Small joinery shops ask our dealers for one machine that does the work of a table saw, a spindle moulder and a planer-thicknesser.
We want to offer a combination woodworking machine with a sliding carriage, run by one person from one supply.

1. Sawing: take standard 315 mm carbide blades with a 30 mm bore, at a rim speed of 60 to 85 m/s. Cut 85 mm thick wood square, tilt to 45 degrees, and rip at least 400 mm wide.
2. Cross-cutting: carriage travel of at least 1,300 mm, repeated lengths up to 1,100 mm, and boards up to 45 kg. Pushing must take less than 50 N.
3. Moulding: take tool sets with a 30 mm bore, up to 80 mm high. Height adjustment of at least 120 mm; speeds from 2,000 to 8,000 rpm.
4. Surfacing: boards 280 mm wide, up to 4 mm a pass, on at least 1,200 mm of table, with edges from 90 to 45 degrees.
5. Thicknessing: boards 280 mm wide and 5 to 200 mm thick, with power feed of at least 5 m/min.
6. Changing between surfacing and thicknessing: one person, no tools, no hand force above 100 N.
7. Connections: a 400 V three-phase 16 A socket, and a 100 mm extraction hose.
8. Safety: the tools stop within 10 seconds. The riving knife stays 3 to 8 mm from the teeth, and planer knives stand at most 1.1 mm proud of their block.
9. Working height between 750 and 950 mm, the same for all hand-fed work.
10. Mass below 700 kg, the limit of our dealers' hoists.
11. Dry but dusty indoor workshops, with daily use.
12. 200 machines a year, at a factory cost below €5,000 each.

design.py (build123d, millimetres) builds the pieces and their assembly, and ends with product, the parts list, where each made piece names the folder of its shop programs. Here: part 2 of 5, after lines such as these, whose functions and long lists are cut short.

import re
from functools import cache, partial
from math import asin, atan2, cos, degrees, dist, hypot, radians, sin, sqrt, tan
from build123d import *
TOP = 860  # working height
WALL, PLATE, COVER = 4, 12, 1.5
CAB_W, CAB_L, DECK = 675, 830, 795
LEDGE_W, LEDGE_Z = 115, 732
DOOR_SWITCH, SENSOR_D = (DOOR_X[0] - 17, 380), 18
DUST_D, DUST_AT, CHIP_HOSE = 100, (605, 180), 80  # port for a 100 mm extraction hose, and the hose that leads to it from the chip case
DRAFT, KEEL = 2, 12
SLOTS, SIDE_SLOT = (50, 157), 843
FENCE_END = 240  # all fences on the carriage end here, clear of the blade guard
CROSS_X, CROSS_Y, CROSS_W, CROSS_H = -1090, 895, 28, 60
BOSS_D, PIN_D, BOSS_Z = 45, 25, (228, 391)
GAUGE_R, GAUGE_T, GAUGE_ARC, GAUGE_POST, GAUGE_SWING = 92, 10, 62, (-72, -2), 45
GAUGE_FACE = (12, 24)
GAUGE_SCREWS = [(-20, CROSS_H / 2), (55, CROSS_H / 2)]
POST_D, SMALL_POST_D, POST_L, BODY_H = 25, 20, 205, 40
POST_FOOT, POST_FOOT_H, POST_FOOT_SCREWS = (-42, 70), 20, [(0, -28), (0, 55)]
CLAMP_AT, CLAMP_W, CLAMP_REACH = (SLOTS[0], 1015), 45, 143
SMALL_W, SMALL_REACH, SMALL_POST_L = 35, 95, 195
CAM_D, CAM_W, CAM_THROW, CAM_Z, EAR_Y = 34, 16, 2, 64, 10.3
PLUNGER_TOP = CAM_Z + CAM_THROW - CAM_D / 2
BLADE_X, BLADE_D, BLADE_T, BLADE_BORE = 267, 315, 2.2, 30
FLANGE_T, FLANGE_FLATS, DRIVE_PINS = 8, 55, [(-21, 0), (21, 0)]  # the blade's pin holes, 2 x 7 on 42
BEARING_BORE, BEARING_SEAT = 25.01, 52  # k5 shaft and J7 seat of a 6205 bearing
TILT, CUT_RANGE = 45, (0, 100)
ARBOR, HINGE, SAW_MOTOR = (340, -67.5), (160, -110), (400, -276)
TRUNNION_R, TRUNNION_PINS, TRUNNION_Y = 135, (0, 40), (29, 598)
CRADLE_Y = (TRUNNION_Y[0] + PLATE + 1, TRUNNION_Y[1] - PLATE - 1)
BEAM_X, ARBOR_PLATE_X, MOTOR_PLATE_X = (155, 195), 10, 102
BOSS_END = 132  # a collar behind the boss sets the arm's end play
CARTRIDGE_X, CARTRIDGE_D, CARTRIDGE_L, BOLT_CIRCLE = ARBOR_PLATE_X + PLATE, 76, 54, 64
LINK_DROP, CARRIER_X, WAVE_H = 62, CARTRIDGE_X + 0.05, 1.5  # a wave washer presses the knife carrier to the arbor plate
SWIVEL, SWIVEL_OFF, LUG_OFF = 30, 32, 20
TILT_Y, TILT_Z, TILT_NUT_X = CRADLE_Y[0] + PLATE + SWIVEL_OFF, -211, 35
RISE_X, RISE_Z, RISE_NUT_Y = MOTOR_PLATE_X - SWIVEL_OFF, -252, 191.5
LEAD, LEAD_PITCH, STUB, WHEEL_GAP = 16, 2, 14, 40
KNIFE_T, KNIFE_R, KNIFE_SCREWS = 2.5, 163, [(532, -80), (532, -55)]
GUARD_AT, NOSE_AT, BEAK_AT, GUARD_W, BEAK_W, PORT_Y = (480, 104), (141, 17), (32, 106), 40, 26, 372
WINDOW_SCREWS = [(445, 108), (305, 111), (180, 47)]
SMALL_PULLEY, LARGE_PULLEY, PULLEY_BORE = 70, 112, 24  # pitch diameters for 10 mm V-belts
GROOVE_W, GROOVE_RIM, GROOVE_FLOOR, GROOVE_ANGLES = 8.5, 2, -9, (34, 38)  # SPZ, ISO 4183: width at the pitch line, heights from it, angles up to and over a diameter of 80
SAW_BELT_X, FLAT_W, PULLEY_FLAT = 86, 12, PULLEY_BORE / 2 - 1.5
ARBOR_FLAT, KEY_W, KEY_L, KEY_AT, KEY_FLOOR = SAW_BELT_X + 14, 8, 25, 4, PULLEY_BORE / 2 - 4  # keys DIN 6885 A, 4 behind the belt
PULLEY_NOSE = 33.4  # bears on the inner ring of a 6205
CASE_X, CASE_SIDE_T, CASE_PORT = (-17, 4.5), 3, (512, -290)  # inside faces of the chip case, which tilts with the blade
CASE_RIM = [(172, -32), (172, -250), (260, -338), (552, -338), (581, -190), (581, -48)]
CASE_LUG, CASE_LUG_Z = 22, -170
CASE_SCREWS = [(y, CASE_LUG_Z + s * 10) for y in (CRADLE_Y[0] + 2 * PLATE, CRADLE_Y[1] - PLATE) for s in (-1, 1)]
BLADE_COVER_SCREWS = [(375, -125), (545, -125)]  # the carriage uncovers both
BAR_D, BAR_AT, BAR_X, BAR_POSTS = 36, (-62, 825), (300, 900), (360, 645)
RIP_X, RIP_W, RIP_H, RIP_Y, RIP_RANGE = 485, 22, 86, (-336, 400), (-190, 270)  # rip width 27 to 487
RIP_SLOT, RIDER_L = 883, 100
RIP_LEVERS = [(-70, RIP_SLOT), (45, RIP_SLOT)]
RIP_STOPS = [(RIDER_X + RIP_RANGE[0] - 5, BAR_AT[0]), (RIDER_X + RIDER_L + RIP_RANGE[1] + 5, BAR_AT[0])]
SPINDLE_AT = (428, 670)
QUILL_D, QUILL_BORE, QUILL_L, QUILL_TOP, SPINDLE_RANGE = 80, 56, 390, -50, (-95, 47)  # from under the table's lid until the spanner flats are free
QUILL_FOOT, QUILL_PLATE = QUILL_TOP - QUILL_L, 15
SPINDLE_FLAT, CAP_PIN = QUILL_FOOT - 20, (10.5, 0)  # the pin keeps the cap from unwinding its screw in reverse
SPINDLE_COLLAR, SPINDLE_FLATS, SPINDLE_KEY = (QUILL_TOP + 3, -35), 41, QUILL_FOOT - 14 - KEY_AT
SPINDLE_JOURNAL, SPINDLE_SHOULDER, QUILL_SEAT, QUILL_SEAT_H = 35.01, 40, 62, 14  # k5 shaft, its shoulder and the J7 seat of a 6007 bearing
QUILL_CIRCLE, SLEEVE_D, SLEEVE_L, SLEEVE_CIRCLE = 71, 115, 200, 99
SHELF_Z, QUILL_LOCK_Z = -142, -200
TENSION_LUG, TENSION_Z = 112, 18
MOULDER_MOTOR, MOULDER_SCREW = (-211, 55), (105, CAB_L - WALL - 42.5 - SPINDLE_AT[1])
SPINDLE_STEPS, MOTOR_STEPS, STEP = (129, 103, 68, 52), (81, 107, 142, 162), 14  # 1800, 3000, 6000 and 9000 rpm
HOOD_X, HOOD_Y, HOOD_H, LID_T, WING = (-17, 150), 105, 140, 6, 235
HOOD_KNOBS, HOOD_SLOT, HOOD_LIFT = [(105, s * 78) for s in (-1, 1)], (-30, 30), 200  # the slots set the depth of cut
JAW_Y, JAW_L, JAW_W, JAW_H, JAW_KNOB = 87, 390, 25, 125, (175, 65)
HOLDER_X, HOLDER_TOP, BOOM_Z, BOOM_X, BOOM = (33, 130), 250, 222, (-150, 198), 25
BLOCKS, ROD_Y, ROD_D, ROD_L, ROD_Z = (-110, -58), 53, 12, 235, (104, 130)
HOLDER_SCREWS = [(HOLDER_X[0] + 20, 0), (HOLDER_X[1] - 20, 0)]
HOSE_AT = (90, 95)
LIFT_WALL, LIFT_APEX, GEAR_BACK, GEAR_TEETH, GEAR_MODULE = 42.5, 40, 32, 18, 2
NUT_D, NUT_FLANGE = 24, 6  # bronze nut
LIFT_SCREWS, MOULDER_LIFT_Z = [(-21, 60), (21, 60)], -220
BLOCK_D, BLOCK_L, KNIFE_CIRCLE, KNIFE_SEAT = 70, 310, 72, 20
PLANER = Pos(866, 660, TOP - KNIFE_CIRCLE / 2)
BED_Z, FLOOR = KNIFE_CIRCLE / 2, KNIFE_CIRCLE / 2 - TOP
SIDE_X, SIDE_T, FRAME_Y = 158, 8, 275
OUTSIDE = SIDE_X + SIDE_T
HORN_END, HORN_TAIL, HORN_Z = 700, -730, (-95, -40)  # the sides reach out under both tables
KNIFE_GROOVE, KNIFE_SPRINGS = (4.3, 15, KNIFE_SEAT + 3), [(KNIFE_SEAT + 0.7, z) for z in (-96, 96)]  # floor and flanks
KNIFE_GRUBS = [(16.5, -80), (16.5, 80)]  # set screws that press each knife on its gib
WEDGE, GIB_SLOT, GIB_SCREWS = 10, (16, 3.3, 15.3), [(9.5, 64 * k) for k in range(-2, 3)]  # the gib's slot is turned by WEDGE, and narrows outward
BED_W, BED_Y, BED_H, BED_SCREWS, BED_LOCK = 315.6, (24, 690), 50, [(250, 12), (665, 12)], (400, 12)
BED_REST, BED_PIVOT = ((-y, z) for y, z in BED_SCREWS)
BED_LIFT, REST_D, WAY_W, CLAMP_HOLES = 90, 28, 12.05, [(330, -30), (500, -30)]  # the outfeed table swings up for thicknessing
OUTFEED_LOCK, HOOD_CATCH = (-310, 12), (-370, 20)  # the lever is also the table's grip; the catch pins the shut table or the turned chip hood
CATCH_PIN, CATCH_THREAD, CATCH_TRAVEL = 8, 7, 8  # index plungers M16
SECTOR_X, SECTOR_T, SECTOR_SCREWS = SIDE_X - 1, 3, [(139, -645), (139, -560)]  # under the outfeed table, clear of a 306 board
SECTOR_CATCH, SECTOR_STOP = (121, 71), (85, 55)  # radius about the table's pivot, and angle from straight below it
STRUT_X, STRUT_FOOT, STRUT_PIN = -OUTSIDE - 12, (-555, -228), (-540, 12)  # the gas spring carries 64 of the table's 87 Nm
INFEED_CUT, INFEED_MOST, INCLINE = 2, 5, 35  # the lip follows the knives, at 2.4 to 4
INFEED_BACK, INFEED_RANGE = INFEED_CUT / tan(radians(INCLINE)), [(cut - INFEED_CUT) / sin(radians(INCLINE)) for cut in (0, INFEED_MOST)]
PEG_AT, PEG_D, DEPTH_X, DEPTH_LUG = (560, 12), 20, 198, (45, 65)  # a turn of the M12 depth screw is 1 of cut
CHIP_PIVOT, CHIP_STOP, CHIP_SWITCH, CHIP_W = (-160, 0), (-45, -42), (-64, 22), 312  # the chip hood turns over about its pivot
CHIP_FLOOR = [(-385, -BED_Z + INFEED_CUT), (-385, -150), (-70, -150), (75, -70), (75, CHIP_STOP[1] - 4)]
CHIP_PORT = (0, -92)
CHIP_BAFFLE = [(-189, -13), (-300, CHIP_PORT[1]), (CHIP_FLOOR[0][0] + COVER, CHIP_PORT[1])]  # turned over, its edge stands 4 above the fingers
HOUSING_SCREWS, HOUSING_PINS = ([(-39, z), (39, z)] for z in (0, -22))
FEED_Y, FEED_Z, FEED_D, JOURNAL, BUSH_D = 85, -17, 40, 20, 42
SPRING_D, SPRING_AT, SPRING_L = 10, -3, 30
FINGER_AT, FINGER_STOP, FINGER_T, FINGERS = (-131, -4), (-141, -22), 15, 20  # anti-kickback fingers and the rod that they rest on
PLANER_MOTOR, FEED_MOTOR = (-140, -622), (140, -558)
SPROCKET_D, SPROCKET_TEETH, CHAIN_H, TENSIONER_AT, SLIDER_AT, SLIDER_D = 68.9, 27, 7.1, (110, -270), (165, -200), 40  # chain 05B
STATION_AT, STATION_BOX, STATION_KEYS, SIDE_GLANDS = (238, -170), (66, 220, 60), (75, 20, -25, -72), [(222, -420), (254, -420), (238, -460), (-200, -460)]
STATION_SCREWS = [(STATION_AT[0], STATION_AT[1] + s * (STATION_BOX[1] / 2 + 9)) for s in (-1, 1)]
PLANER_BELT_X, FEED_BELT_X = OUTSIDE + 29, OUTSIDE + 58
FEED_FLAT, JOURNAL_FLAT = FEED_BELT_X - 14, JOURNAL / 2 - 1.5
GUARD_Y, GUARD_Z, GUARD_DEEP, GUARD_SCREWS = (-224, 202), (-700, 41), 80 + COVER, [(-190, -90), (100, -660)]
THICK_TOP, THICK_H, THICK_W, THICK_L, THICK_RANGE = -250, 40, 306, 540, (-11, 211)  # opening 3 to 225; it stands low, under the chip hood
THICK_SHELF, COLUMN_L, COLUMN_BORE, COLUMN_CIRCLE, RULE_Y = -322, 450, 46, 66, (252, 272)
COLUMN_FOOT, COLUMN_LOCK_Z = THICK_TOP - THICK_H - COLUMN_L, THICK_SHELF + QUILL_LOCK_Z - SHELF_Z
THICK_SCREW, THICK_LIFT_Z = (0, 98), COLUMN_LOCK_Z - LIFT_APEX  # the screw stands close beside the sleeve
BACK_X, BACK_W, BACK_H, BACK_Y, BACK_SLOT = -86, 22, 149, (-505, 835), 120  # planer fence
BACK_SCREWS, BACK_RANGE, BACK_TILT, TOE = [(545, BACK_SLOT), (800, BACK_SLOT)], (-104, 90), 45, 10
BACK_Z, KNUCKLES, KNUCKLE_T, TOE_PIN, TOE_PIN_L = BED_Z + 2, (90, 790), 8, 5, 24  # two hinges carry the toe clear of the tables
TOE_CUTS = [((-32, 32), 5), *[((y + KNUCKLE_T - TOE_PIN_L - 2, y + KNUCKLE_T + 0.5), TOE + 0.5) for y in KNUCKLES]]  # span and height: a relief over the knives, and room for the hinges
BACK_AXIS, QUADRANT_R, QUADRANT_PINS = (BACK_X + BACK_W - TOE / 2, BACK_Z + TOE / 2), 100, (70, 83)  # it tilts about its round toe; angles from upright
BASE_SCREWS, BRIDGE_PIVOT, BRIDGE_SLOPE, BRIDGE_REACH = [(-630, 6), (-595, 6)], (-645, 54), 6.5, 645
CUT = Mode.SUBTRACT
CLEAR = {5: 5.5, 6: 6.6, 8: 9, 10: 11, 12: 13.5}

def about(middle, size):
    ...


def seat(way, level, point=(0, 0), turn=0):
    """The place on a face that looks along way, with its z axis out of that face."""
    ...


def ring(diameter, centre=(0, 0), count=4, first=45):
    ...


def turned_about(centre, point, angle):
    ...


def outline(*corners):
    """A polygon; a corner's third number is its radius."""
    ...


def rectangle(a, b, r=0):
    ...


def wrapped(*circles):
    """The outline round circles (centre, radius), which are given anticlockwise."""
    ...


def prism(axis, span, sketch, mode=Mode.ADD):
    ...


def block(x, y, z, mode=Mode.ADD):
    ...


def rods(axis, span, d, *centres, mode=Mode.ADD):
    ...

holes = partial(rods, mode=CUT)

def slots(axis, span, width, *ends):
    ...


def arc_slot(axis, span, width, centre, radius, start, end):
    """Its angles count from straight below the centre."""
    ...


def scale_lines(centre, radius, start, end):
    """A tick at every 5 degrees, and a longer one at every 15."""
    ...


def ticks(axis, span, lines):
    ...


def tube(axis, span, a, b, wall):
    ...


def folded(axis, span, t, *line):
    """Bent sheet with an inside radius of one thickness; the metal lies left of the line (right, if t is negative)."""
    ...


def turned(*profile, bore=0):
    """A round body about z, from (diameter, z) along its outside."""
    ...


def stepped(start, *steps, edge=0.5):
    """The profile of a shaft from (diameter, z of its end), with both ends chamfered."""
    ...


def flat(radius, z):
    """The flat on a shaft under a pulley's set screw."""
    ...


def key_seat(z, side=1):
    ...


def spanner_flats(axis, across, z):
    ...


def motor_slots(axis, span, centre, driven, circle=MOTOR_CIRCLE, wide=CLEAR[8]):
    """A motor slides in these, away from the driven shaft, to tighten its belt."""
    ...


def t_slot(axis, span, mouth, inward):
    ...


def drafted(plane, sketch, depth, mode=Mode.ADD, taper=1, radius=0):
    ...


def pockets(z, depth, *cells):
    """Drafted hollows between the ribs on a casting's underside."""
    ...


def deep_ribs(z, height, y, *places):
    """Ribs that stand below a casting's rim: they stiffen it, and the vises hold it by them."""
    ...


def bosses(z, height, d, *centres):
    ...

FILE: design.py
# ---- Mitre gauge and clamps
def make_gauge_plate():
    with BuildPart() as p:
        rods("z", (0, GAUGE_T), 2 * GAUGE_R)
        block((-GAUGE_R, GAUGE_R), (GAUGE_FACE[0], GAUGE_R), (0, GAUGE_T), CUT)
        block((FENCE_END - SLOTS[1], GAUGE_R), (-GAUGE_R, GAUGE_R), (0, GAUGE_T), CUT)
        arc_slot("z", (0, GAUGE_T), 9, (0, 0), GAUGE_ARC, -GAUGE_SWING, GAUGE_SWING)
        holes("z", (0, GAUGE_T), 8.2)
        with Locations(seat("-z", 0, GAUGE_POST)):
            CounterSinkHole(CLEAR[12] / 2, 13.5, GAUGE_T, 90)
        ticks("z", (GAUGE_T - 0.3, GAUGE_T), scale_lines((0, 0), GAUGE_ARC + 8, -GAUGE_SWING, GAUGE_SWING))
    return p.part


def make_gauge_face():
    with BuildPart() as p:
        block((-GAUGE_R, FENCE_END - SLOTS[1]), GAUGE_FACE, (0, 45))
        holes("y", GAUGE_FACE, CLEAR[8], *GAUGE_SCREWS)
    return p.part


def make_post_foot():
    with BuildPart() as p:
        block((-25, 25), POST_FOOT, (0, POST_FOOT_H))
        holes("z", (0, POST_FOOT_H), CLEAR[8], *POST_FOOT_SCREWS)
        with Locations(seat("-z", 0)):
            CounterSinkHole(CLEAR[12] / 2, 13.5, POST_FOOT_H, 90)
    return p.part


def make_clamp_post(d=POST_D, length=POST_L):
    with BuildPart() as p:
        turned(*stepped(0, (d, length)))
        holes("z", (0, 30), 12)
    return p.part


def make_gauge_post():
    return make_clamp_post(SMALL_POST_D, SMALL_POST_L)


def make_clamp_body(width=CLAMP_W, reach=CLAMP_REACH, post=POST_D):
    with BuildPart() as p:
        tube("x", (-28, reach + 30), about(0, width), (0, BODY_H), 3)
        holes("z", (0, BODY_H), post + 0.5)
        holes("z", (BODY_H - 3, BODY_H), 16.3, (reach, 0))
        holes("z", (0, 3), 10.2, (reach, 0))
        holes("y", (0, width), CLEAR[6], (0, BODY_H / 2))
    return p.part


def make_small_clamp_body():
    return make_clamp_body(SMALL_W, SMALL_REACH, SMALL_POST_D)


def make_clamp_ear():
    with BuildPart() as p:
        block((-22, 22), (-2, 2), (BODY_H, CAM_Z - 2))
        rods("y", (-2, 2), 44, (0, CAM_Z - 2))
        holes("y", (-2, 2), 8.4, (0, CAM_Z))
    return p.part


def make_cam():
    with BuildPart() as p:
        turned(*stepped(-CAM_W / 2, (CAM_D, CAM_W / 2)))
        holes("z", about(0, CAM_W), 8.2, (0, -CAM_THROW))
        holes("x", (-CAM_D / 2, -6.5), 8)
    return p.part


def make_plunger():
    with BuildPart() as p:
        turned(*stepped(-75, (10, -16), (16, 0)))
        holes("z", (-75, -57), 6)
    return p.part


def make_trunnion():
    ledge, under, back, top = LEDGE_W - BLADE_X, LEDGE_Z - WALL - TOP, CAB_W - WALL - BLADE_X, DECK - WALL - TOP
    with BuildPart() as p:
        prism("y", (0, PLATE), outline((ledge - 60, -150), (ledge - 60, under), (ledge, under), (ledge, -112), (-122, -102), (-114, top), (back, top), (back, -150), (90, -150), (30, -162), (-40, -162), (-100, -150)))
        arc_slot("y", (0, PLATE), 16.3, (0, 0), TRUNNION_R, TRUNNION_PINS[0] - TILT, TRUNNION_PINS[1])
    return p.part


def trunnion_pins():
    return [turned_about((0, 0), (0, -TRUNNION_R), a) for a in TRUNNION_PINS]


def make_cradle_plate():
    y = (0, PLATE)
    with BuildPart() as p:
        prism("y", y, outline((-17, -118, 8), (-17, -150, 8), (12, -232, 8), (50, -282, 8), (130, -282, 8), (BEAM_X[1] + 10, -150, 8), (BEAM_X[1] + 10, -73, 8), (72, -73, 8)))
        holes("y", y, 16, *trunnion_pins())
        holes("y", y, 12.1, (TILT_NUT_X, TILT_Z))
        holes("y", y, 34, (RISE_X, RISE_Z))
    return p.part


def make_cradle_beam():
    with BuildPart() as p:
        tube("y", (CRADLE_Y[0] + PLATE, CRADLE_Y[1]), BEAM_X, about(HINGE[1], 60), 4)
        holes("x", BEAM_X, PIN_D, HINGE)
    return p.part


def make_hinge_pin():
    with BuildPart() as p:
        turned(*stepped(ARBOR_PLATE_X - 0.2, (PIN_D - 0.05, BEAM_X[1] + 6)))
        holes("z", (0, ARBOR_PLATE_X + 18), 8)
    return p.part


def make_hinge_boss():
    with BuildPart() as p:
        turned(*stepped(ARBOR_PLATE_X, (BOSS_D, BOSS_END)), bore=PIN_D)
    return p.part


def make_swivel_lug():
    with BuildPart() as p:
        prism("z", (0, PLATE), outline((-LUG_OFF, -18), (17, -18, 12), (17, 18, 12), (-LUG_OFF, 18)))
        holes("z", (0, PLATE), 12.1)
    return p.part


def make_swivel_nut(bore=LEAD):
    with BuildPart() as p:
        block(about(0, SWIVEL), about(0, SWIVEL), (0, SWIVEL_OFF + SWIVEL / 2))
        holes("x", about(0, SWIVEL), bore, (0, SWIVEL_OFF))
        holes("z", (0, 21), 10)
    return p.part


def make_swivel_bearing():
    return make_swivel_nut(LEAD + 0.2)


SCREWS = {"Tilt screw": (312, 56, SWIVEL), "Rise screw": (252, 62, SWIVEL), "Lift screw": (375, 16, 10)}  # below the collar, stub, plain journal


def lead_screw(length, stub, _):
    with BuildPart() as p:
        turned(*stepped(-length, (LEAD, 0), (24, 8), (STUB, 8 + stub), edge=1.5))
    return p.part


make_tilt_screw, make_rise_screw, make_lift_screw = (partial(lead_screw, *sizes) for sizes in SCREWS.values())


def make_arbor_plate():
    x = (ARBOR_PLATE_X, CARTRIDGE_X)
    with BuildPart() as p:
        prism("x", x, wrapped((HINGE, 32), (ARBOR, 42)))
        holes("x", x, BOSS_D + 0.2, HINGE)
        holes("x", x, 44, ARBOR)
        with Locations(*[seat("-x", x[0], c) for c in ring(BOLT_CIRCLE, ARBOR)]):
            CounterSinkHole(CLEAR[6] / 2, 6.75, PLATE, 90)
    return p.part


def make_motor_plate():
    x = (MOTOR_PLATE_X, MOTOR_PLATE_X + PLATE)
    with BuildPart() as p:
        prism("x", x, wrapped((HINGE, 32), ((RISE_NUT_Y, RISE_Z), 22), (SAW_MOTOR, 82)))
        holes("x", x, BOSS_D + 0.2, HINGE)
        holes("x", x, 12.1, (RISE_NUT_Y, RISE_Z))
        motor_slots("x", x, SAW_MOTOR, ARBOR)
    return p.part


def make_cartridge():
    with BuildPart() as p:
        turned(*stepped(0, (CARTRIDGE_D, PLATE + WAVE_H + 0.1), (CARTRIDGE_D + 8, 19), (CARTRIDGE_D, CARTRIDGE_L)), bore=45)
        holes("z", (0, CARTRIDGE_L - 4), BEARING_SEAT)
        holes("z", (0, 12), 6, *ring(BOLT_CIRCLE))
    return p.part


def make_bearing_spacer():
    with BuildPart() as p:
        turned(*stepped(0, (32, CARTRIDGE_L - 34)), bore=25.4)
    return p.part


def make_arbor():
    with BuildPart() as p:
        turned(*stepped(-2.6, (BLADE_BORE - 0.04, BLADE_T / 2), (70, 8), (32, CARTRIDGE_X), (BEARING_BORE, SAW_BELT_X - 14.5), (PULLEY_BORE - 0.02, SAW_BELT_X + 23)))
        flat(PULLEY_FLAT, ARBOR_FLAT)
        key_seat(SAW_BELT_X + KEY_AT)
        holes("z", (-2.6, 30), 10)
        holes("z", (-2.6, 7), CLEAR[10])  # the thread starts deep, so that the screw can stretch
        holes("z", (0, 8), 6, *DRIVE_PINS)
    return p.part


def make_blade_flange():
    with BuildPart() as p:
        turned(*stepped(0, (70, FLANGE_T), edge=1), bore=10.5)
        spanner_flats("y", FLANGE_FLATS, (0, FLANGE_T))  # they hold the arbor, through its pins, for a change of blade
        holes("z", (0, 2), 32)
        holes("z", (0, FLANGE_T), CLEAR[6], *DRIVE_PINS)
    return p.part


def flank(height, angle):
    """Half the width of a belt's groove, at a height over the pitch line."""
    return GROOVE_W / 2 + height * tan(radians(angle / 2))


def groove(pitch_d, z, width):
    """Points across a rim of this width, with its groove for a 10 mm V-belt (SPZ)."""
    half = [(GROOVE_RIM, width / 2), *[(h, flank(h, GROOVE_ANGLES[pitch_d > 80])) for h in (GROOVE_RIM, GROOVE_FLOOR)]]
    return [(pitch_d + 2 * h, z + side * w) for side in (-1, 1) for h, w in half[::-side]]


def pulley(pitch_d, *nose):
    turned(*nose, *groove(pitch_d, 0, 16), (44, 8), (44, 20), bore=PULLEY_BORE)
    holes("x", (0, 22), 6, (0, 14))
    keyway((-14, 20))


def keyway(z):
    block(about(0, KEY_W), (0, PULLEY_BORE / 2 + 3.3), z, CUT)  # for a key 8 x 7, DIN 6885


def make_small_pulley():
    with BuildPart() as p:
        pulley(SMALL_PULLEY, (PULLEY_NOSE, -14), (PULLEY_NOSE, -8))
    return p.part


def make_motor_pulley():
    with BuildPart() as p:
        pulley(LARGE_PULLEY)
    return p.part


def dropped(point):
    return point[0], point[1] - LINK_DROP


def make_knife_carrier():
    x = (CARRIER_X, CARRIER_X + PLATE)
    with BuildPart() as p:
        prism("x", x, wrapped((ARBOR, 45), (dropped(ARBOR), 15), (KNIFE_SCREWS[0], 15), (KNIFE_SCREWS[1], 15)))
        holes("x", x, CARTRIDGE_D + 0.3, ARBOR)
        holes("x", x, 10, dropped(ARBOR))
        holes("x", x, 8, *KNIFE_SCREWS)
    return p.part


def make_link_lug():
    x, (y, z) = (CARRIER_X, CARRIER_X + PLATE), dropped(HINGE)
    with BuildPart() as p:
        prism("x", x, outline((CRADLE_Y[0] + PLATE, z - 14), (y + 14, z - 14, 10), (y + 14, z + 14, 10), (CRADLE_Y[0] + PLATE, z + 14)))
        holes("x", x, 10, (y, z))
    return p.part

def make_knife_link():
    x = (CARRIER_X + PLATE + 0.15, CARRIER_X + 2 * PLATE + 0.15)
    with BuildPart() as p:
        prism("x", x, wrapped((dropped(HINGE), 13), (dropped(ARBOR), 13)))
        holes("x", x, 12.1, dropped(HINGE), dropped(ARBOR))
    return p.part


def make_knife_block(x=(KNIFE_T / 2, CARRIER_X)):
    with BuildPart() as p:
        block(x, about(KNIFE_SCREWS[0][0], 40), about(ARBOR[1], 50))
        holes("x", x, CLEAR[8], *KNIFE_SCREWS)
    return p.part


def make_knife_clamp():
    return make_knife_block((-KNIFE_T / 2 - 6, -KNIFE_T / 2))


def make_riving_knife():
    x, y = about(0, KNIFE_T), KNIFE_SCREWS[0][0]
    with BuildPart() as p:
        prism("x", x, outline((490, -95), (562, -95, 5), (562, 10, 120), (510, 100, 40), (470, 118, 10), (438, 48)))
        holes("x", x, 2 * KNIFE_R, ARBOR)
        slots("x", x, 8.3, ((y, -100), (y, -48)))
        holes("x", x, 8.3, GUARD_AT)
    return p.part


def make_case_lug():
    with BuildPart() as p:
        block((0, PLATE), (0, CASE_LUG), (-20, 20))
        holes("x", (0, PLATE), 6, (PLATE, -10), (PLATE, 10))
    return p.part


def make_case_wall():
    x, (front, _), (tab, _) = (CASE_X[1], CASE_X[1] + COVER), CASE_RIM[0], CASE_SCREWS[0]
    with BuildPart() as p:
        prism("x", x, outline((front, -14), *CASE_RIM[1:], (506, CASE_RIM[-1][1]), (506, -14)))
        block(x, (tab - 10, front), about(CASE_LUG_Z, 40))
        slots("x", x, 86, ((ARBOR[0] + 1.5, -BLADE_D / 2), (ARBOR[0] + 1.5, 0)))  # the arbor rises here
        block(x, (506, 561), (-186, 0), CUT)  # and the knife's block here
        holes("x", x, CHIP_HOSE - 4, CASE_PORT)
        holes("x", x, CLEAR[6], *CASE_SCREWS)
    return p.part

def make_case_rim():
    with BuildPart() as p:
        folded("x", CASE_X, COVER, *CASE_RIM)
    return p.part


def make_case_side():
    x, top = (CASE_X[0] - CASE_SIDE_T, CASE_X[0]), BLADE_COVER_SCREWS[0][1] + 13
    with BuildPart() as p:
        prism("x", x, outline((CASE_RIM[0][0], top), *CASE_RIM[1:-1], (CASE_RIM[-1][0], top)))
        block(x, (CASE_SCREWS[-1][0] - 8, CASE_RIM[-1][0]), about(CASE_LUG_Z, 34), CUT)  # the key reaches the case's screws here
        holes("x", x, 5, *BLADE_COVER_SCREWS)
    return p.part


def make_blade_cover():  # shuts the case up to the carriage's lip, and comes off for a change of blade
    x = CASE_X[0] - CASE_SIDE_T
    with BuildPart() as p:
        folded("y", (CASE_RIM[0][0], CASE_RIM[-1][0]), COVER, (x, BLADE_COVER_SCREWS[0][1] - 10), (x, -31), (x + 14, -17))
        holes("x", (x - COVER, x), CLEAR[5], *BLADE_COVER_SCREWS)
    return p.part


def arched(*sides):
    """An outline whose sides each start at a point; a side with a second point is an arc through it."""
    with BuildSketch() as shape:
        with BuildLine():
            for side, following in zip(sides, sides[1:] + sides[:1]):
                ThreePointArc(*side, following[0]) if len(side) == 2 else Line(side[0], following[0])
        make_face()
    return shape.sketch


def guard_outlines():
    """The arch over the blade, and the beak that rides up on the work: its ramp runs on under the arch's nose."""
    arch = arched([(486, 119), (373, 144)], [(128, 28), (NOSE_AT[0], 0)], [(154, 6), (310, 103)], [(476, 89), (496, 100)])
    return arch, outline((245, 108), (-4, 121, 10), (132, 2), (143, 2), (215, 80))


def guard_outside():
    arch, beak = guard_outlines()
    with BuildPart() as p:
        rods("z", (140, 166), 32, (0, PORT_Y))
        drafted(Plane.YZ, rectangle(about(PORT_Y, 40), (130, 166)), GUARD_W, Mode.INTERSECT)
        drafted(Plane.YZ, arch, GUARD_W / 2)
        drafted(Plane.YZ, beak, BEAK_W / 2)
    return p.part


def make_right_guard(wall=3):
    arch, beak = guard_outlines()
    outside, x = guard_outside(), (0, GUARD_W / 2)
    mouth = arched([(452, 104), (310, 118)], [(165, 36)], [(165, -5)], [(452, 60)])
    with BuildPart() as p:
        add(outside)
        for hollow in (offset(arch, -wall, kind=Kind.INTERSECTION), mouth):
            drafted(Plane.YZ, hollow, GUARD_W / 2 - wall, CUT)
        drafted(Plane.YZ, offset(beak, -wall, kind=Kind.INTERSECTION), BEAK_W / 2 - wall, CUT)
        holes("z", (130, 166), 26, (0, PORT_Y))
        for centre, d, width in ((NOSE_AT, CLEAR[5], GUARD_W), (BEAK_AT, CLEAR[5], BEAK_W)):
            with Locations(seat("+x", 0, centre)):
                Cone(d / 2 + 2.5, d / 2 + 2.8, width / 2 - 1, align=(Align.CENTER, Align.CENTER, Align.MIN))
                Cone(d / 2 + 0.25, d / 2, width / 2, align=(Align.CENTER, Align.CENTER, Align.MIN), mode=CUT)
        with Locations(seat("+x", 0, GUARD_AT)):
            Cone(9, 9.3, GUARD_W / 2 - 1, align=(Align.CENTER, Align.CENTER, Align.MIN))
        drafted(Plane.YZ, rectangle(about(GUARD_AT[0], 9), about(GUARD_AT[1], 9)), GUARD_W / 2, CUT, 0.7)  # for the square neck of a DIN 603 bolt
        block((0, KNIFE_T / 2 + 0.05), (450, 500), (80, 140), CUT)  # the wing nut clamps the halves on the knife, at the height of the work
        with Locations(*[seat("+x", 10, centre) for centre in WINDOW_SCREWS]):
            Cone(4, 4.2, GUARD_W / 2 - 11, align=(Align.CENTER, Align.CENTER, Align.MIN))
        holes("x", x, 3.2, *WINDOW_SCREWS)
    return p.part


def make_left_guard():
    return mirror(make_right_guard(), Plane.YZ)


def make_guard_window():
    with BuildPart() as p:
        prism("x", (0, 3), arched([(462, 113), (305, 122)], [(158, 37)], [(172, 12)], [(462, 92)]))
        holes("x", (0, 3), 4.5, *WINDOW_SCREWS)
    return p.part


# ---- Rip fence
def make_rip_bar():
    with BuildPart() as p:
        rods("x", BAR_X, BAR_D)
        holes("y", about(0, BAR_D), CLEAR[8], *[(x, 0) for x in BAR_POSTS])
        holes("z", (-BAR_D / 2, -4), 6, *[(x, 0) for x, _ in RIP_STOPS])
    return p.part


def make_rider():
    x, (y, z) = (0, RIDER_L), BAR_AT
    with BuildPart() as p:
        prism("x", x, outline((-94, 795, 6), (-36, 795, 6), (-36, TOP + 0.3), (62, TOP + 0.3), (62, 903, 6), (-94, 903, 6)))
        holes("x", x, BAR_D + 0.4, BAR_AT)
        block(x, (y - 24, 0), about(z, 15), CUT)
        prism("x", x, rectangle((-55, 30), (870, 895), 4), CUT)
        holes("x", x, CLEAR[8], *RIP_LEVERS)
        holes("z", (795, z), 8, (RIDER_L / 2, y))  # lever and knob both press in the middle, so that the fence doesn't slew
        holes("y", (-94, y), 8, (RIDER_L / 2, z + 12))
    return p.part


def hollow_fence(length, width, height, slot):
    """A fence with a T-slot in its back and a chamber above and below it."""
    y = (0, length)
    block((0, width), y, (0, height))
    t_slot("y", y, (width, slot), (-1, 0))
    for z in ((3, slot - 12), (slot + 12, height - 3)):
        block((3, width - 3), y, z, CUT)
    block((3, width - 14), y, about(slot, 18), CUT)


def make_rip_fence():
    with BuildPart() as p:
        hollow_fence(RIP_Y[1] - RIP_Y[0], RIP_W, RIP_H, RIP_SLOT - TOP - 1)
    return p.part


def end_cap(width, height):
    with BuildPart() as p:
        block((0, width), (0, 3), (0, height))
    return p.part


make_jaw_cap, make_gauge_cap = (partial(end_cap, *size) for size in ((JAW_W, JAW_H), (CROSS_W, CROSS_H)))


# ---- Moulder
def make_moulder_shelf():
    z = (SHELF_Z, SHELF_Z + PLATE)
    with BuildPart() as p:
        block((-75, CAB_W - WALL - SPINDLE_AT[0]), (TRUNNION_Y[1] + PLATE - SPINDLE_AT[1], CAB_L - WALL - SPINDLE_AT[1]), z)
        holes("z", z, QUILL_D + 1)
        holes("z", z, CLEAR[6], *ring(SLEEVE_CIRCLE))
    return p.part


def make_sleeve():
    with BuildPart() as p:
        turned(*stepped(-SLEEVE_L, (SLEEVE_D, 0), edge=1), bore=QUILL_D + 0.1)
        holes("z", (-17, 0), 6, *ring(SLEEVE_CIRCLE))
        holes("y", (0, SLEEVE_D), 8, (0, QUILL_LOCK_Z - SHELF_Z))
    return p.part


def make_column():
    with BuildPart() as p:
        turned((QUILL_D, 0), (QUILL_D, COLUMN_L), bore=COLUMN_BORE)
        for end in ((0, 17), (COLUMN_L - 17, COLUMN_L)):
            holes("z", end, 6, *ring(COLUMN_CIRCLE))
    return p.part


def make_quill():
    with BuildPart() as p:
        turned((QUILL_D, 0), (QUILL_D, QUILL_L), bore=QUILL_BORE)
        for end in ((0, QUILL_SEAT_H), (QUILL_L - QUILL_SEAT_H, QUILL_L)):
            holes("z", end, QUILL_SEAT)
        holes("z", (0, 17), 6, *ring(QUILL_CIRCLE))
    return p.part


def make_spindle():  # takes tools with a 30 bore, 100 high
    low, high, relief = QUILL_FOOT + 16, QUILL_TOP - 16, SPINDLE_JOURNAL - 0.4
    profile = stepped(QUILL_FOOT - 80, (PULLEY_BORE - 0.02, QUILL_FOOT + 0.5), (SPINDLE_JOURNAL, QUILL_TOP), (SPINDLE_SHOULDER, SPINDLE_COLLAR[0]), (50, SPINDLE_COLLAR[1]), (29.97, 64))
    with BuildPart() as p:
        turned(*profile[:4], (SPINDLE_JOURNAL, low), (relief, low + 1), (relief, high - 1), (SPINDLE_JOURNAL, high), *profile[4:])
        holes("z", (36, 64), 12)
        holes("z", (54, 64), 4, CAP_PIN)
        spanner_flats("x", SPINDLE_FLATS, SPINDLE_COLLAR)  # they hold the spindle for a change of tools
        flat(PULLEY_FLAT, SPINDLE_FLAT)
        key_seat(SPINDLE_KEY, -1)
    return p.part


def make_spindle_ring():
    with BuildPart() as p:
        turned(*stepped(0, (50, 20)), bore=30)
    return p.part


def make_spindle_cap():
    with BuildPart() as p:
        turned(*stepped(0, (50, 8)), bore=12.5)
        holes("z", (0, 8), 4.5, CAP_PIN)
    return p.part


def step_pulley(steps, *nose):
    rims = [point for k, d in enumerate(steps) for point in groove(d, 12 + (k + 0.5) * STEP, STEP)]
    turned(*nose, (44, 0), (44, 12), *rims, bore=PULLEY_BORE)
    holes("x", (0, 22), 6, (0, 6))
    keyway((-14, 12 + 4 * STEP))


def make_spindle_pulley():
    with BuildPart() as p:
        step_pulley(SPINDLE_STEPS, (SPINDLE_SHOULDER, -14), (SPINDLE_SHOULDER, 0))
    return p.part


def make_step_pulley():
    with BuildPart() as p:
        step_pulley(MOTOR_STEPS)
    return p.part


def make_quill_plate():
    z = (-QUILL_PLATE, 0)
    with BuildPart() as p:
        prism("z", z, wrapped(((0, 0), 48), (MOULDER_SCREW, 28), (MOULDER_MOTOR, 85)))
        holes("z", z, QUILL_BORE)
        holes("z", z, CLEAR[6], *ring(QUILL_CIRCLE))
        holes("z", z, NUT_D, MOULDER_SCREW)
        motor_slots("z", z, MOULDER_MOTOR, (0, 0), wide=11)
    return p.part


def make_tension_lug():  # its knob pushes the motor along the slots
    with BuildPart() as p:
        prism("x", (0, PLATE), outline((-15, 0), (15, 0), (15, 32, 8), (-15, 32, 8)))
        holes("x", (0, PLATE), 8, (0, TENSION_Z))
    return p.part


def make_lift_nut():  # its flange bears the load
    with BuildPart() as p:
        turned(*stepped(-QUILL_PLATE - NUT_FLANGE, (NUT_D + 10, -QUILL_PLATE), (NUT_D + 0.05, 0)), bore=LEAD)
    return p.part


def make_lift_angle():
    with BuildPart() as p:
        prism("x", (-30, 30), outline((LIFT_WALL, -10), (LIFT_WALL, 70), (LIFT_WALL - 10, 70), (LIFT_WALL - 10, 0), (LIFT_WALL - 80, 0), (LIFT_WALL - 80, -10)))
        holes("z", (-10, 0), LEAD + 0.2)
        holes("y", (0, LIFT_WALL), STUB + 0.1, (0, LIFT_APEX))
        holes("y", (0, LIFT_WALL), 8, *LIFT_SCREWS)
    return p.part


def make_wheel_shaft(wall=LIFT_WALL + WALL):
    with BuildPart() as p:
        rods("y", (16, wall + 38.5), STUB)
    return p.part


def make_long_shaft():
    return make_wheel_shaft(FRAME_Y - THICK_SCREW[1])


def make_hood():
    front, back = HOOD_X
    with BuildPart() as p:
        folded("z", (0, HOOD_H), -3, (front, -WING), (front, -HOOD_Y), (back, -HOOD_Y), (back, HOOD_Y), (front, HOOD_Y), (front, WING))
        holes("x", (front, front + 3), CLEAR[8], *[(s * JAW_KNOB[0], JAW_KNOB[1]) for s in (-1, 1)])
        holes("x", (back, back + 3), DUST_D - 4, (0, HOOD_H / 2))
        holes("y", (-HOOD_Y - 3, 0), 28, HOSE_AT)
    return p.part


def make_hood_lid():
    with BuildPart() as p:
        prism("z", (0, LID_T), rectangle((HOOD_X[0], HOOD_X[1] + 3), about(0, 2 * HOOD_Y + 6), 6))
        holes("z", (0, LID_T), CLEAR[8], *HOLDER_SCREWS)
        slots("z", (0, LID_T), CLEAR[8], *[[(x + s, y) for s in HOOD_SLOT] for x, y in HOOD_KNOBS])
    return p.part


def make_hood_fence():
    with BuildPart() as p:
        hollow_fence(JAW_L, JAW_W, JAW_H, JAW_KNOB[1])
        for z in range(8, JAW_H - 4, 9):
            block((0, 0.8), (0, JAW_L), (z, z + 2), CUT)
    return p.part


def make_boom_holder():
    foot = HOOD_H + LID_T
    with BuildPart() as p:
        prism("x", HOLDER_X, rectangle((-22, 22), (foot, HOLDER_TOP), 3))
        block(HOLDER_X, about(0, BOOM + 0.4), about(BOOM_Z, BOOM + 0.4), CUT)
        prism("x", HOLDER_X, rectangle((-14, 14), (foot + 14, BOOM_Z - 21), 3), CUT)
        holes("z", (foot, foot + 14), 8, *HOLDER_SCREWS)
        holes("z", (BOOM_Z, HOLDER_TOP), 8, *HOLDER_SCREWS)
    return p.part


def make_boom():
    with BuildPart() as p:
        tube("x", BOOM_X, about(0, BOOM), about(0, BOOM), 2)
    return p.part


def make_cross_block():
    with BuildPart() as p:
        block((-17.5, 17.5), (-70, 70), (-22.5, 22.5))
        block((-18, 18), about(0, BOOM + 0.4), about(0, BOOM + 0.4), CUT)
        holes("z", (-23, 23), ROD_D + 0.2, (0, -ROD_Y), (0, ROD_Y))
        holes("z", (0, 23), 8)
        for end in ((-70, -ROD_Y), (ROD_Y, 70)):
            holes("y", end, 8)
    return p.part


def make_hold_down_rod():
    with BuildPart() as p:
        rods("z", (0, ROD_L), ROD_D)
        holes("x", about(0, ROD_D), 5, (0, 12))
    return p.part


def make_pressure_plate():
    with BuildPart() as p:
        folded("z", (-8, 42), -3, (-8, -84), (6, -68), (6, 68), (-8, 84))
        holes("x", (6, 9), CLEAR[5], (-ROD_Y, 12), (ROD_Y, 12))
    return p.part


def make_pressure_beam():
    with BuildPart() as p:
        prism("x", (-15, 15), outline((-153, -4), (153, -4), (153 + 30 * tan(radians(20)), 26), (-153 - 30 * tan(radians(20)), 26)))
        holes("z", (-4, 26), ROD_D + 0.2, (0, -ROD_Y), (0, ROD_Y))
        holes("x", (0, 15), CLEAR[5], (-ROD_Y, 12), (ROD_Y, 12))
    return p.part


# ---- Planer-thicknesser. For thicknessing the fence goes back, the outfeed table swings up about its far end and the chip hood turns over; the infeed table stays down
def down_incline(point, distance):
    return point[0] + INFEED_BACK + distance * cos(radians(INCLINE)), point[1] - INFEED_CUT - distance * sin(radians(INCLINE))


def ways(*points):
    """The ends of the slots in which these points of the infeed table run."""
    return [[down_incline(c, d) for d in INFEED_RANGE] for c in points]


def about_pivot(radius, angle):
    """A point about the outfeed table's pivot, at an angle from straight below it."""
    return turned_about(BED_PIVOT, (BED_PIVOT[0], BED_PIVOT[1] - radius), angle)


def planer_side(x, tail):
    root, tip = HORN_Z
    prism("x", x, outline((-FRAME_Y, FLOOR), (FRAME_Y, FLOOR), (FRAME_Y, root, 20), (HORN_END, tip, 10), (HORN_END, BED_Z, 4), (tail, BED_Z, 4), (tail, tip, 10), (-FRAME_Y, root, 20)))
    slots("x", x, 36, ((0, 0), (0, BED_Z)))
    for y in (-FEED_Y, FEED_Y):
        slots("x", x, BUSH_D + 0.3, ((y, FEED_Z), (y, FEED_Z + 4)))
        block(x, about(y, SPRING_D + 0.5), (FEED_Z, FEED_Z + 15 + SPRING_L), CUT)
    slots("x", x, WAY_W, *ways(*BED_SCREWS))
    block(x, about(BED_REST[0], REST_D + 6), (BED_REST[1] - REST_D / 2, BED_Z), CUT)
    holes("x", x, 12, BED_PIVOT)
    holes("x", x, CLEAR[8], FINGER_AT, FINGER_STOP, *CLAMP_HOLES)
    holes("x", x, 8, *HOUSING_SCREWS, CHIP_PIVOT, CHIP_STOP)
    holes("x", x, 6, *HOUSING_PINS)


def make_inner_side():
    x, (y, z) = (0, SIDE_T), PLANER_MOTOR
    with BuildPart() as p:
        planer_side(x, -BED_Y[1])
        prism("x", x, rectangle(about(y, 184), (z - 140, z + 92), 10), CUT)  # the motor goes in and breathes here
        for window in (((-245, 20), (-505, -340)), ((100, 245), (-785, -460))):  # to save weight
            prism("x", x, rectangle(*window, 20), CUT)
        prism("x", x, wrapped(((STRUT_FOOT[0], HORN_Z[1]), 20), (STRUT_FOOT, 14)))  # the gas spring stands on this ear
        holes("x", x, 8, STRUT_FOOT)
        slots("x", x, 18, (STRUT_PIN, (STRUT_PIN[0] - 2, BED_Z)))
    return p.part

def make_outer_side():
    x, (y, z) = (0, SIDE_T), OUTFEED_LOCK
    with BuildPart() as p:
        planer_side(x, HORN_TAIL)
        motor_slots("x", x, PLANER_MOTOR, (0, 0))
        motor_slots("x", x, FEED_MOTOR, (FEED_MOTOR[0], 0), 90)
        slots("x", x, CLEAR[10], *ways(BED_LOCK))
        slots("x", x, PEG_D + 1, *ways(PEG_AT))
        slots("x", x, 13, ((y - 0.5, z - 3), (y - 0.5, BED_Z)))
        holes("x", x, 8, *GUARD_SCREWS, *BASE_SCREWS, TENSIONER_AT, about_pivot(*SECTOR_STOP))
        holes("x", x, 16, HOOD_CATCH, about_pivot(*SECTOR_CATCH))
        holes("x", x, 5, *STATION_SCREWS)
        holes("x", x, SENSOR_D, CHIP_SWITCH)
        holes("x", x, 20, *SIDE_GLANDS)  # M20 x 1.5 for cable glands
    return p.part


def make_end_panel():
    with BuildPart() as p:
        block((-SIDE_X, SIDE_X), (0, WALL), (FLOOR, THICK_SHELF + 16))
        holes("y", (0, WALL), STUB + 0.5, (0, COLUMN_LOCK_Z))  # for the handwheel's shaft at one end, and the column's lock at the other
    return p.part


def make_lift_plate():
    y = (LIFT_WALL, LIFT_WALL + PLATE)
    with BuildPart() as p:
        block((-SIDE_X, SIDE_X), y, (-20, 80))
        holes("y", y, 16, (0, LIFT_APEX))
        holes("y", y, CLEAR[8], *LIFT_SCREWS)
    return p.part

def rule_lines():
    """A tick for each millimetre of the opening, and longer ones for 5 and 10."""
    return [[(y, -BED_Z - k) for y in (RULE_Y[1] - 1, RULE_Y[1] - (7 if k % 5 else 11 if k % 10 else 15))] for k in range(226)]


def make_thickness_rule():  # read at the thicknessing table's edge
    with BuildPart() as p:
        block((0, COVER), RULE_Y, (-BED_Z - 230, -BED_Z + 5))
        ticks("x", (0, 0.3), rule_lines())
    return p.part


def make_planer_shelf():
    with BuildPart() as p:
        block((-SIDE_X, SIDE_X), (-75, 75), (0, PLATE))
        holes("z", (0, PLATE), QUILL_D + 1)
        holes("z", (0, PLATE), CLEAR[6], *ring(SLEEVE_CIRCLE))
    return p.part


def make_tie_block():
    depth = PLANER.position.X - OUTSIDE - CAB_W
    with BuildPart() as p:
        block((0, depth), (-20, 20), (-20, 20))
        holes("x", (0, depth), 10)
    return p.part


def make_planer_table():
    (lip, end), x, under = BED_Y, about(0, BED_W), BED_Z - BED_H
    with BuildPart() as p:
        prism("x", x, outline((lip, BED_Z), (lip, 30), (48, 10), (212, 10), (218, under), (end, under), (end, BED_Z)))
        pockets(under, BED_H - 10, *[((-130, 130), along) for along in ((230, 450), (460, end - 12))])
        pockets(10, BED_Z - 20, ((-130, 130), (56, 206)))
        deep_ribs(under - KEEL, BED_H + KEEL - 10, (248, end - 30), -60, 60)
        holes("x", (x[1] - 23, x[1]), 10, *BED_SCREWS, BED_LOCK)
        holes("x", (x[1] - 21, x[1]), PEG_D, PEG_AT)
        lock, catch, pin = ((-y, z) for y, z in (OUTFEED_LOCK, HOOD_CATCH, STRUT_PIN))  # as the outfeed table it lies turned round
        holes("x", (x[0], x[0] + 23), 10, *BED_SCREWS, lock)
        holes("x", (x[0], x[0] + 10), CATCH_PIN + 3, catch)
        holes("x", (x[1] - 20, x[1]), 8, pin)
        holes("z", (under, under + 17), 6, *[(-a, -b) for a, b in SECTOR_SCREWS])
    return p.part


def make_table_rest():  # an eccentric: turned and clamped, it levels the outfeed table with the knives and the infeed table
    with BuildPart() as p:
        turned(*stepped(0, (REST_D, SIDE_T)))
        with Locations((1, 0, SIDE_T)):
            CounterSinkHole(CLEAR[10] / 2, 11.25, SIDE_T, 90)
    return p.part


def make_table_sector():  # the end of its arc stops the raised outfeed table, and the catch springs into the short slot
    x, (rear, front), top = (SECTOR_X - SECTOR_T, SECTOR_X), (-688, -535), BED_Z - BED_H
    (catch_r, catch), (stop_r, stop), root = SECTOR_CATCH, SECTOR_STOP, top - 8
    with BuildPart() as p:
        folded("y", (rear, front), -SECTOR_T, (SECTOR_SCREWS[0][0] - 11, top), (SECTOR_X, top), (SECTOR_X, root))
        prism("x", x, arched([(front, root), about_pivot(catch_r + 13, 0)], [about_pivot(catch_r + 13, catch - BED_LIFT - 8)], [about_pivot(stop_r + 15, stop - BED_LIFT - 10)], [(rear, root)]))
        arc_slot("x", x, 10, BED_PIVOT, stop_r, stop - BED_LIFT + degrees(1 / stop_r), stop + 1)
        slots("x", x, CATCH_PIN + 0.6, [about_pivot(catch_r + s, catch - BED_LIFT) for s in (-1.5, 1.5)])
        holes("z", (root, top), CLEAR[6], *SECTOR_SCREWS)
    return p.part


def make_depth_peg():  # the nut of the depth screw
    with BuildPart() as p:
        turned(*stepped(BED_W / 2 - 20 - DEPTH_X, (PEG_D - 0.05, 15)))
        holes("y", about(0, PEG_D), 12)
    return p.part


def make_depth_lug():
    with BuildPart() as p:
        block((OUTSIDE - DEPTH_X, 15), (-15, 15), DEPTH_LUG)
        holes("z", DEPTH_LUG, 12.2)
    return p.part


def make_chip_hood():  # its short end lies under the cutterblock for surfacing; turned over, its long end covers it
    y = CHIP_FLOOR[0][0]
    with BuildPart() as p:
        folded("x", about(0, CHIP_W), COVER, *CHIP_FLOOR)
        holes("y", (y, y + COVER), DUST_D - 4, CHIP_PORT)
    return p.part


def make_chip_baffle():  # shuts the turned hood down to the fingers; surfacing chips pass on its other side, and each side has half the port
    with BuildPart() as p:
        folded("x", about(0, CHIP_W), COVER, *CHIP_BAFFLE)
    return p.part


def make_chip_hood_side():  # turned over, one tab takes the catch's pin and the other faces the safety switch
    (y, z), (end, lip), rim = CHIP_PIVOT, CHIP_FLOOR[0], CHIP_FLOOR[-1][1]
    (a, b), (c, d) = (turned_about(CHIP_PIVOT, point, 180) for point in (HOOD_CATCH, CHIP_SWITCH))
    with BuildPart() as p:
        prism("x", (0, COVER), outline((end, lip - 5), *CHIP_FLOOR[1:], (y + 9, rim, 3), (y + 9, z + 8, 8), (y - 9, z + 8, 8), (y - 9, z - 12), (y - 35, z - 12, 3), (y - 73, lip - 5, 3)))
        prism("x", (0, COVER), rectangle(about(a, 22), (rim - 12, b + 12), 9))
        prism("x", (0, COVER), rectangle(about(c, 24), (rim, d + 5), 3))
        slots("x", (0, COVER), CATCH_PIN + 0.5, ((a, b - 3), (a, b + 3)))  # the lip lies on the infeed table at any depth of cut
        holes("x", (0, COVER), 8.3, CHIP_PIVOT)
    return p.part


def make_thicknessing_table():
    with BuildPart() as p:
        block(about(0, THICK_W), about(0, THICK_L), (KEEL - THICK_H, 0))
        pockets(KEEL - THICK_H, THICK_H - KEEL - 10, *[(about(0, THICK_W - 24), (s * 5, s * (THICK_L / 2 - 12))) for s in (-1, 1)])
        deep_ribs(-THICK_H, THICK_H - 10, (-240, 240), -60, 60)
        bosses(-THICK_H, THICK_H - 10, QUILL_D + 6, (0, 0))
        pockets(-THICK_H, THICK_H - 10, ((-17, 17), (-17, 17)))
        holes("z", (-THICK_H, 0), CLEAR[6], *ring(COLUMN_CIRCLE))
        holes("z", (-12, 0), 11, *ring(COLUMN_CIRCLE))
    return p.part


def make_column_plate():
    z = (-QUILL_PLATE, 0)
    with BuildPart() as p:
        prism("z", z, wrapped(((0, 0), 46), (THICK_SCREW, 28)))
        holes("z", z, CLEAR[6], *ring(COLUMN_CIRCLE))
        holes("z", z, NUT_D, THICK_SCREW)
    return p.part


KNIFE_BACK = sqrt((KNIFE_CIRCLE / 2) ** 2 - KNIFE_SEAT**2) - 25  # rake 34, wedge 40 and clearance 16 degrees
SPRING_FLOOR, GIB_X, GIB_H, GIB_NOSE, BLOCK_FLAT = -5, (17.3, 34.3), 14, 20, PLANER_BELT_X + 14


def make_cutterblock():  # a round block for hand feed: the knives stand 1 proud of it
    half = BLOCK_L / 2
    with BuildPart() as p:
        turned(*stepped(-OUTSIDE - 15, (BEARING_BORE, 0.3 - OUTSIDE), (31, -half), (BLOCK_D, half), (31, OUTSIDE), (BEARING_BORE, OUTSIDE + 14.5), (PULLEY_BORE - 0.02, OUTSIDE + 51)))
        flat(PULLEY_FLAT, BLOCK_FLAT)
        key_seat(PLANER_BELT_X + KEY_AT)
        for angle, (floor, near, far) in ((0, KNIFE_GROOVE), (WEDGE, GIB_SLOT)):
            with PolarLocations(0, 3, angle), Locations((floor, near)):
                Box(BLOCK_D, far - near, BLOCK_L, align=(Align.MIN, Align.MIN, Align.CENTER), mode=CUT)
        with PolarLocations(0, 3), Locations(*[seat("+x", SPRING_FLOOR, point) for point in KNIFE_SPRINGS]):
            Cylinder(2.1, KNIFE_GROOVE[0] - SPRING_FLOOR, align=(Align.CENTER, Align.CENTER, Align.MIN), mode=CUT)
        with PolarLocations(0, 3), Locations(*[seat("+y", KNIFE_SEAT, point) for point in KNIFE_GRUBS]):
            Cylinder(3, 15, align=(Align.CENTER, Align.CENTER, Align.MIN), mode=CUT)
    return p.part


def make_gib():  # its screws bear on the slot's floor and drive it outward, against the knife; running, it only grips harder
    (base, tip), wall = GIB_X, GIB_SLOT[1]
    with BuildPart() as p:
        block(GIB_X, (wall, wall + GIB_H), about(0, BLOCK_L))
        split(bisect_by=Plane(Rot(Z=-WEDGE) * seat("+y", KNIFE_SEAT)), keep=Keep.BOTTOM)
        split(bisect_by=Plane(Pos(tip, wall) * Rot(Z=GIB_NOSE) * seat("+x", 0)), keep=Keep.BOTTOM)
        holes("x", (base, tip), 6, *GIB_SCREWS)
    return p.part


def make_bearing_housing():
    with BuildPart() as p:
        block((-50, 50), (-32.5, 32.5), (0, 20))
        holes("z", (0, 20), 45)
        holes("z", (0, 15), BEARING_SEAT)
        holes("z", (0, 20), 6, *HOUSING_PINS)
        holes("z", (0, 20), CLEAR[8], *HOUSING_SCREWS)
        holes("z", (12, 20), 14, *HOUSING_SCREWS)
    return p.part


def make_outfeed_roller():  # its chain is driven by a gear motor with a switch of its own
    with BuildPart() as p:
        turned(*stepped(-OUTSIDE - 20, (JOURNAL - 0.05, -BLOCK_L / 2), (FEED_D, BLOCK_L / 2), (JOURNAL - 0.05, FEED_BELT_X + 8)))
        flat(JOURNAL_FLAT, FEED_FLAT)
    return p.part


make_infeed_roller = make_outfeed_roller  # knurled, to grip the rough board


def make_finger():
    x = about(0, FINGER_T)
    with BuildPart() as p:
        rods("x", x, 26)
        prism("x", x, outline((-4, 0), (-4, -24), (16, -34.5), (11, 0)))
        holes("x", x, 16.5)
    return p.part


def make_finger_rod(d=16):
    end = SIDE_X - 0.1
    with BuildPart() as p:
        turned(*stepped(-end, (d, end)))
        for z in ((-end, 16 - end), (end - 16, end)):
            holes("z", z, 8)
    return p.part


def make_finger_stop():
    return make_finger_rod(12)


def make_roller_bush():
    with BuildPart() as p:
        turned(*stepped(-10.7, (BUSH_D, 0), (BUSH_D + 8, 3)), bore=JOURNAL)
        holes("y", (15, BUSH_D / 2 + 4), SPRING_D + 0.2, (0, SPRING_AT))
    return p.part


def make_feed_spring(outer=SPRING_D, wire=2, length=SPRING_L):
    with BuildPart() as p:
        turned((outer, 0), (outer, length), bore=outer - 2 * wire)
    return p.part


def make_plunger_spring():
    return make_feed_spring(14, 1.2, PLUNGER_TOP - 19)


def make_knife_spring():  # lifts the knife against a setting gauge until the gib is tight
    return make_feed_spring(4, 0.5, KNIFE_BACK - SPRING_FLOOR)


def make_belt_guard():
    (y0, y1), (z0, z1) = GUARD_Y, GUARD_Z
    with BuildPart() as p:
        folded("z", (z0 + 4, z1 - 4), COVER, (0, y0), (GUARD_DEEP, y0), (GUARD_DEEP, y1), (0, y1))
        folded("y", (y0 + 4, y1 - 4), COVER, (0, z0), (GUARD_DEEP, z0), (GUARD_DEEP, z1), (0, z1))
        holes("x", (0, GUARD_DEEP), CLEAR[8], *GUARD_SCREWS)
    return p.part


def back_outline():
    """The planer fence tapers to a round toe, about which it tilts."""
    middle = (BACK_W - TOE / 2, TOE / 2)
    neck = turned_about(middle, (BACK_W, TOE / 2), 110)
    return arched([(BACK_W, TOE / 2), (middle[0], 0)], [neck], [(0, neck[1] + neck[0] / tan(radians(30)))], [(0, BACK_H)], [(BACK_W, BACK_H)])


def make_planer_fence():
    y, slot, face = (0, BACK_Y[1] - BACK_Y[0]), BACK_SLOT - BACK_Z, BACK_W - 3
    toe = (BACK_W - TOE / 2, TOE / 2)
    with BuildPart() as p:
        prism("y", y, back_outline())
        t_slot("y", y, (0, slot), (1, 0))
        prism("y", y, outline((3, slot - 12), (3, 37.5), (16.5, 14), (face, 14), (face, slot - 12)), CUT)
        block((14, face), y, about(slot, 18), CUT)
        block((3, face), y, (slot + 12, BACK_H - 3), CUT)
        holes("y", y, TOE_PIN + 0.2, toe)  # an open port for the hinge pins
        slots("y", y, TOE_PIN / 2, (toe, (toe[0] - TOE / 2, 0)))
        for span, height in TOE_CUTS:
            block((0, BACK_W), [v - BACK_Y[0] for v in span], (0, height), CUT)
    return p.part


def make_back_cap():
    with BuildPart() as p:
        prism("y", (0, 3), back_outline())
    return p.part


def leaning(angle, radius=QUADRANT_R):
    """A point behind the planer fence, at an angle from upright about its toe."""
    return turned_about(BACK_AXIS, (BACK_AXIS[0], BACK_AXIS[1] + radius), angle)
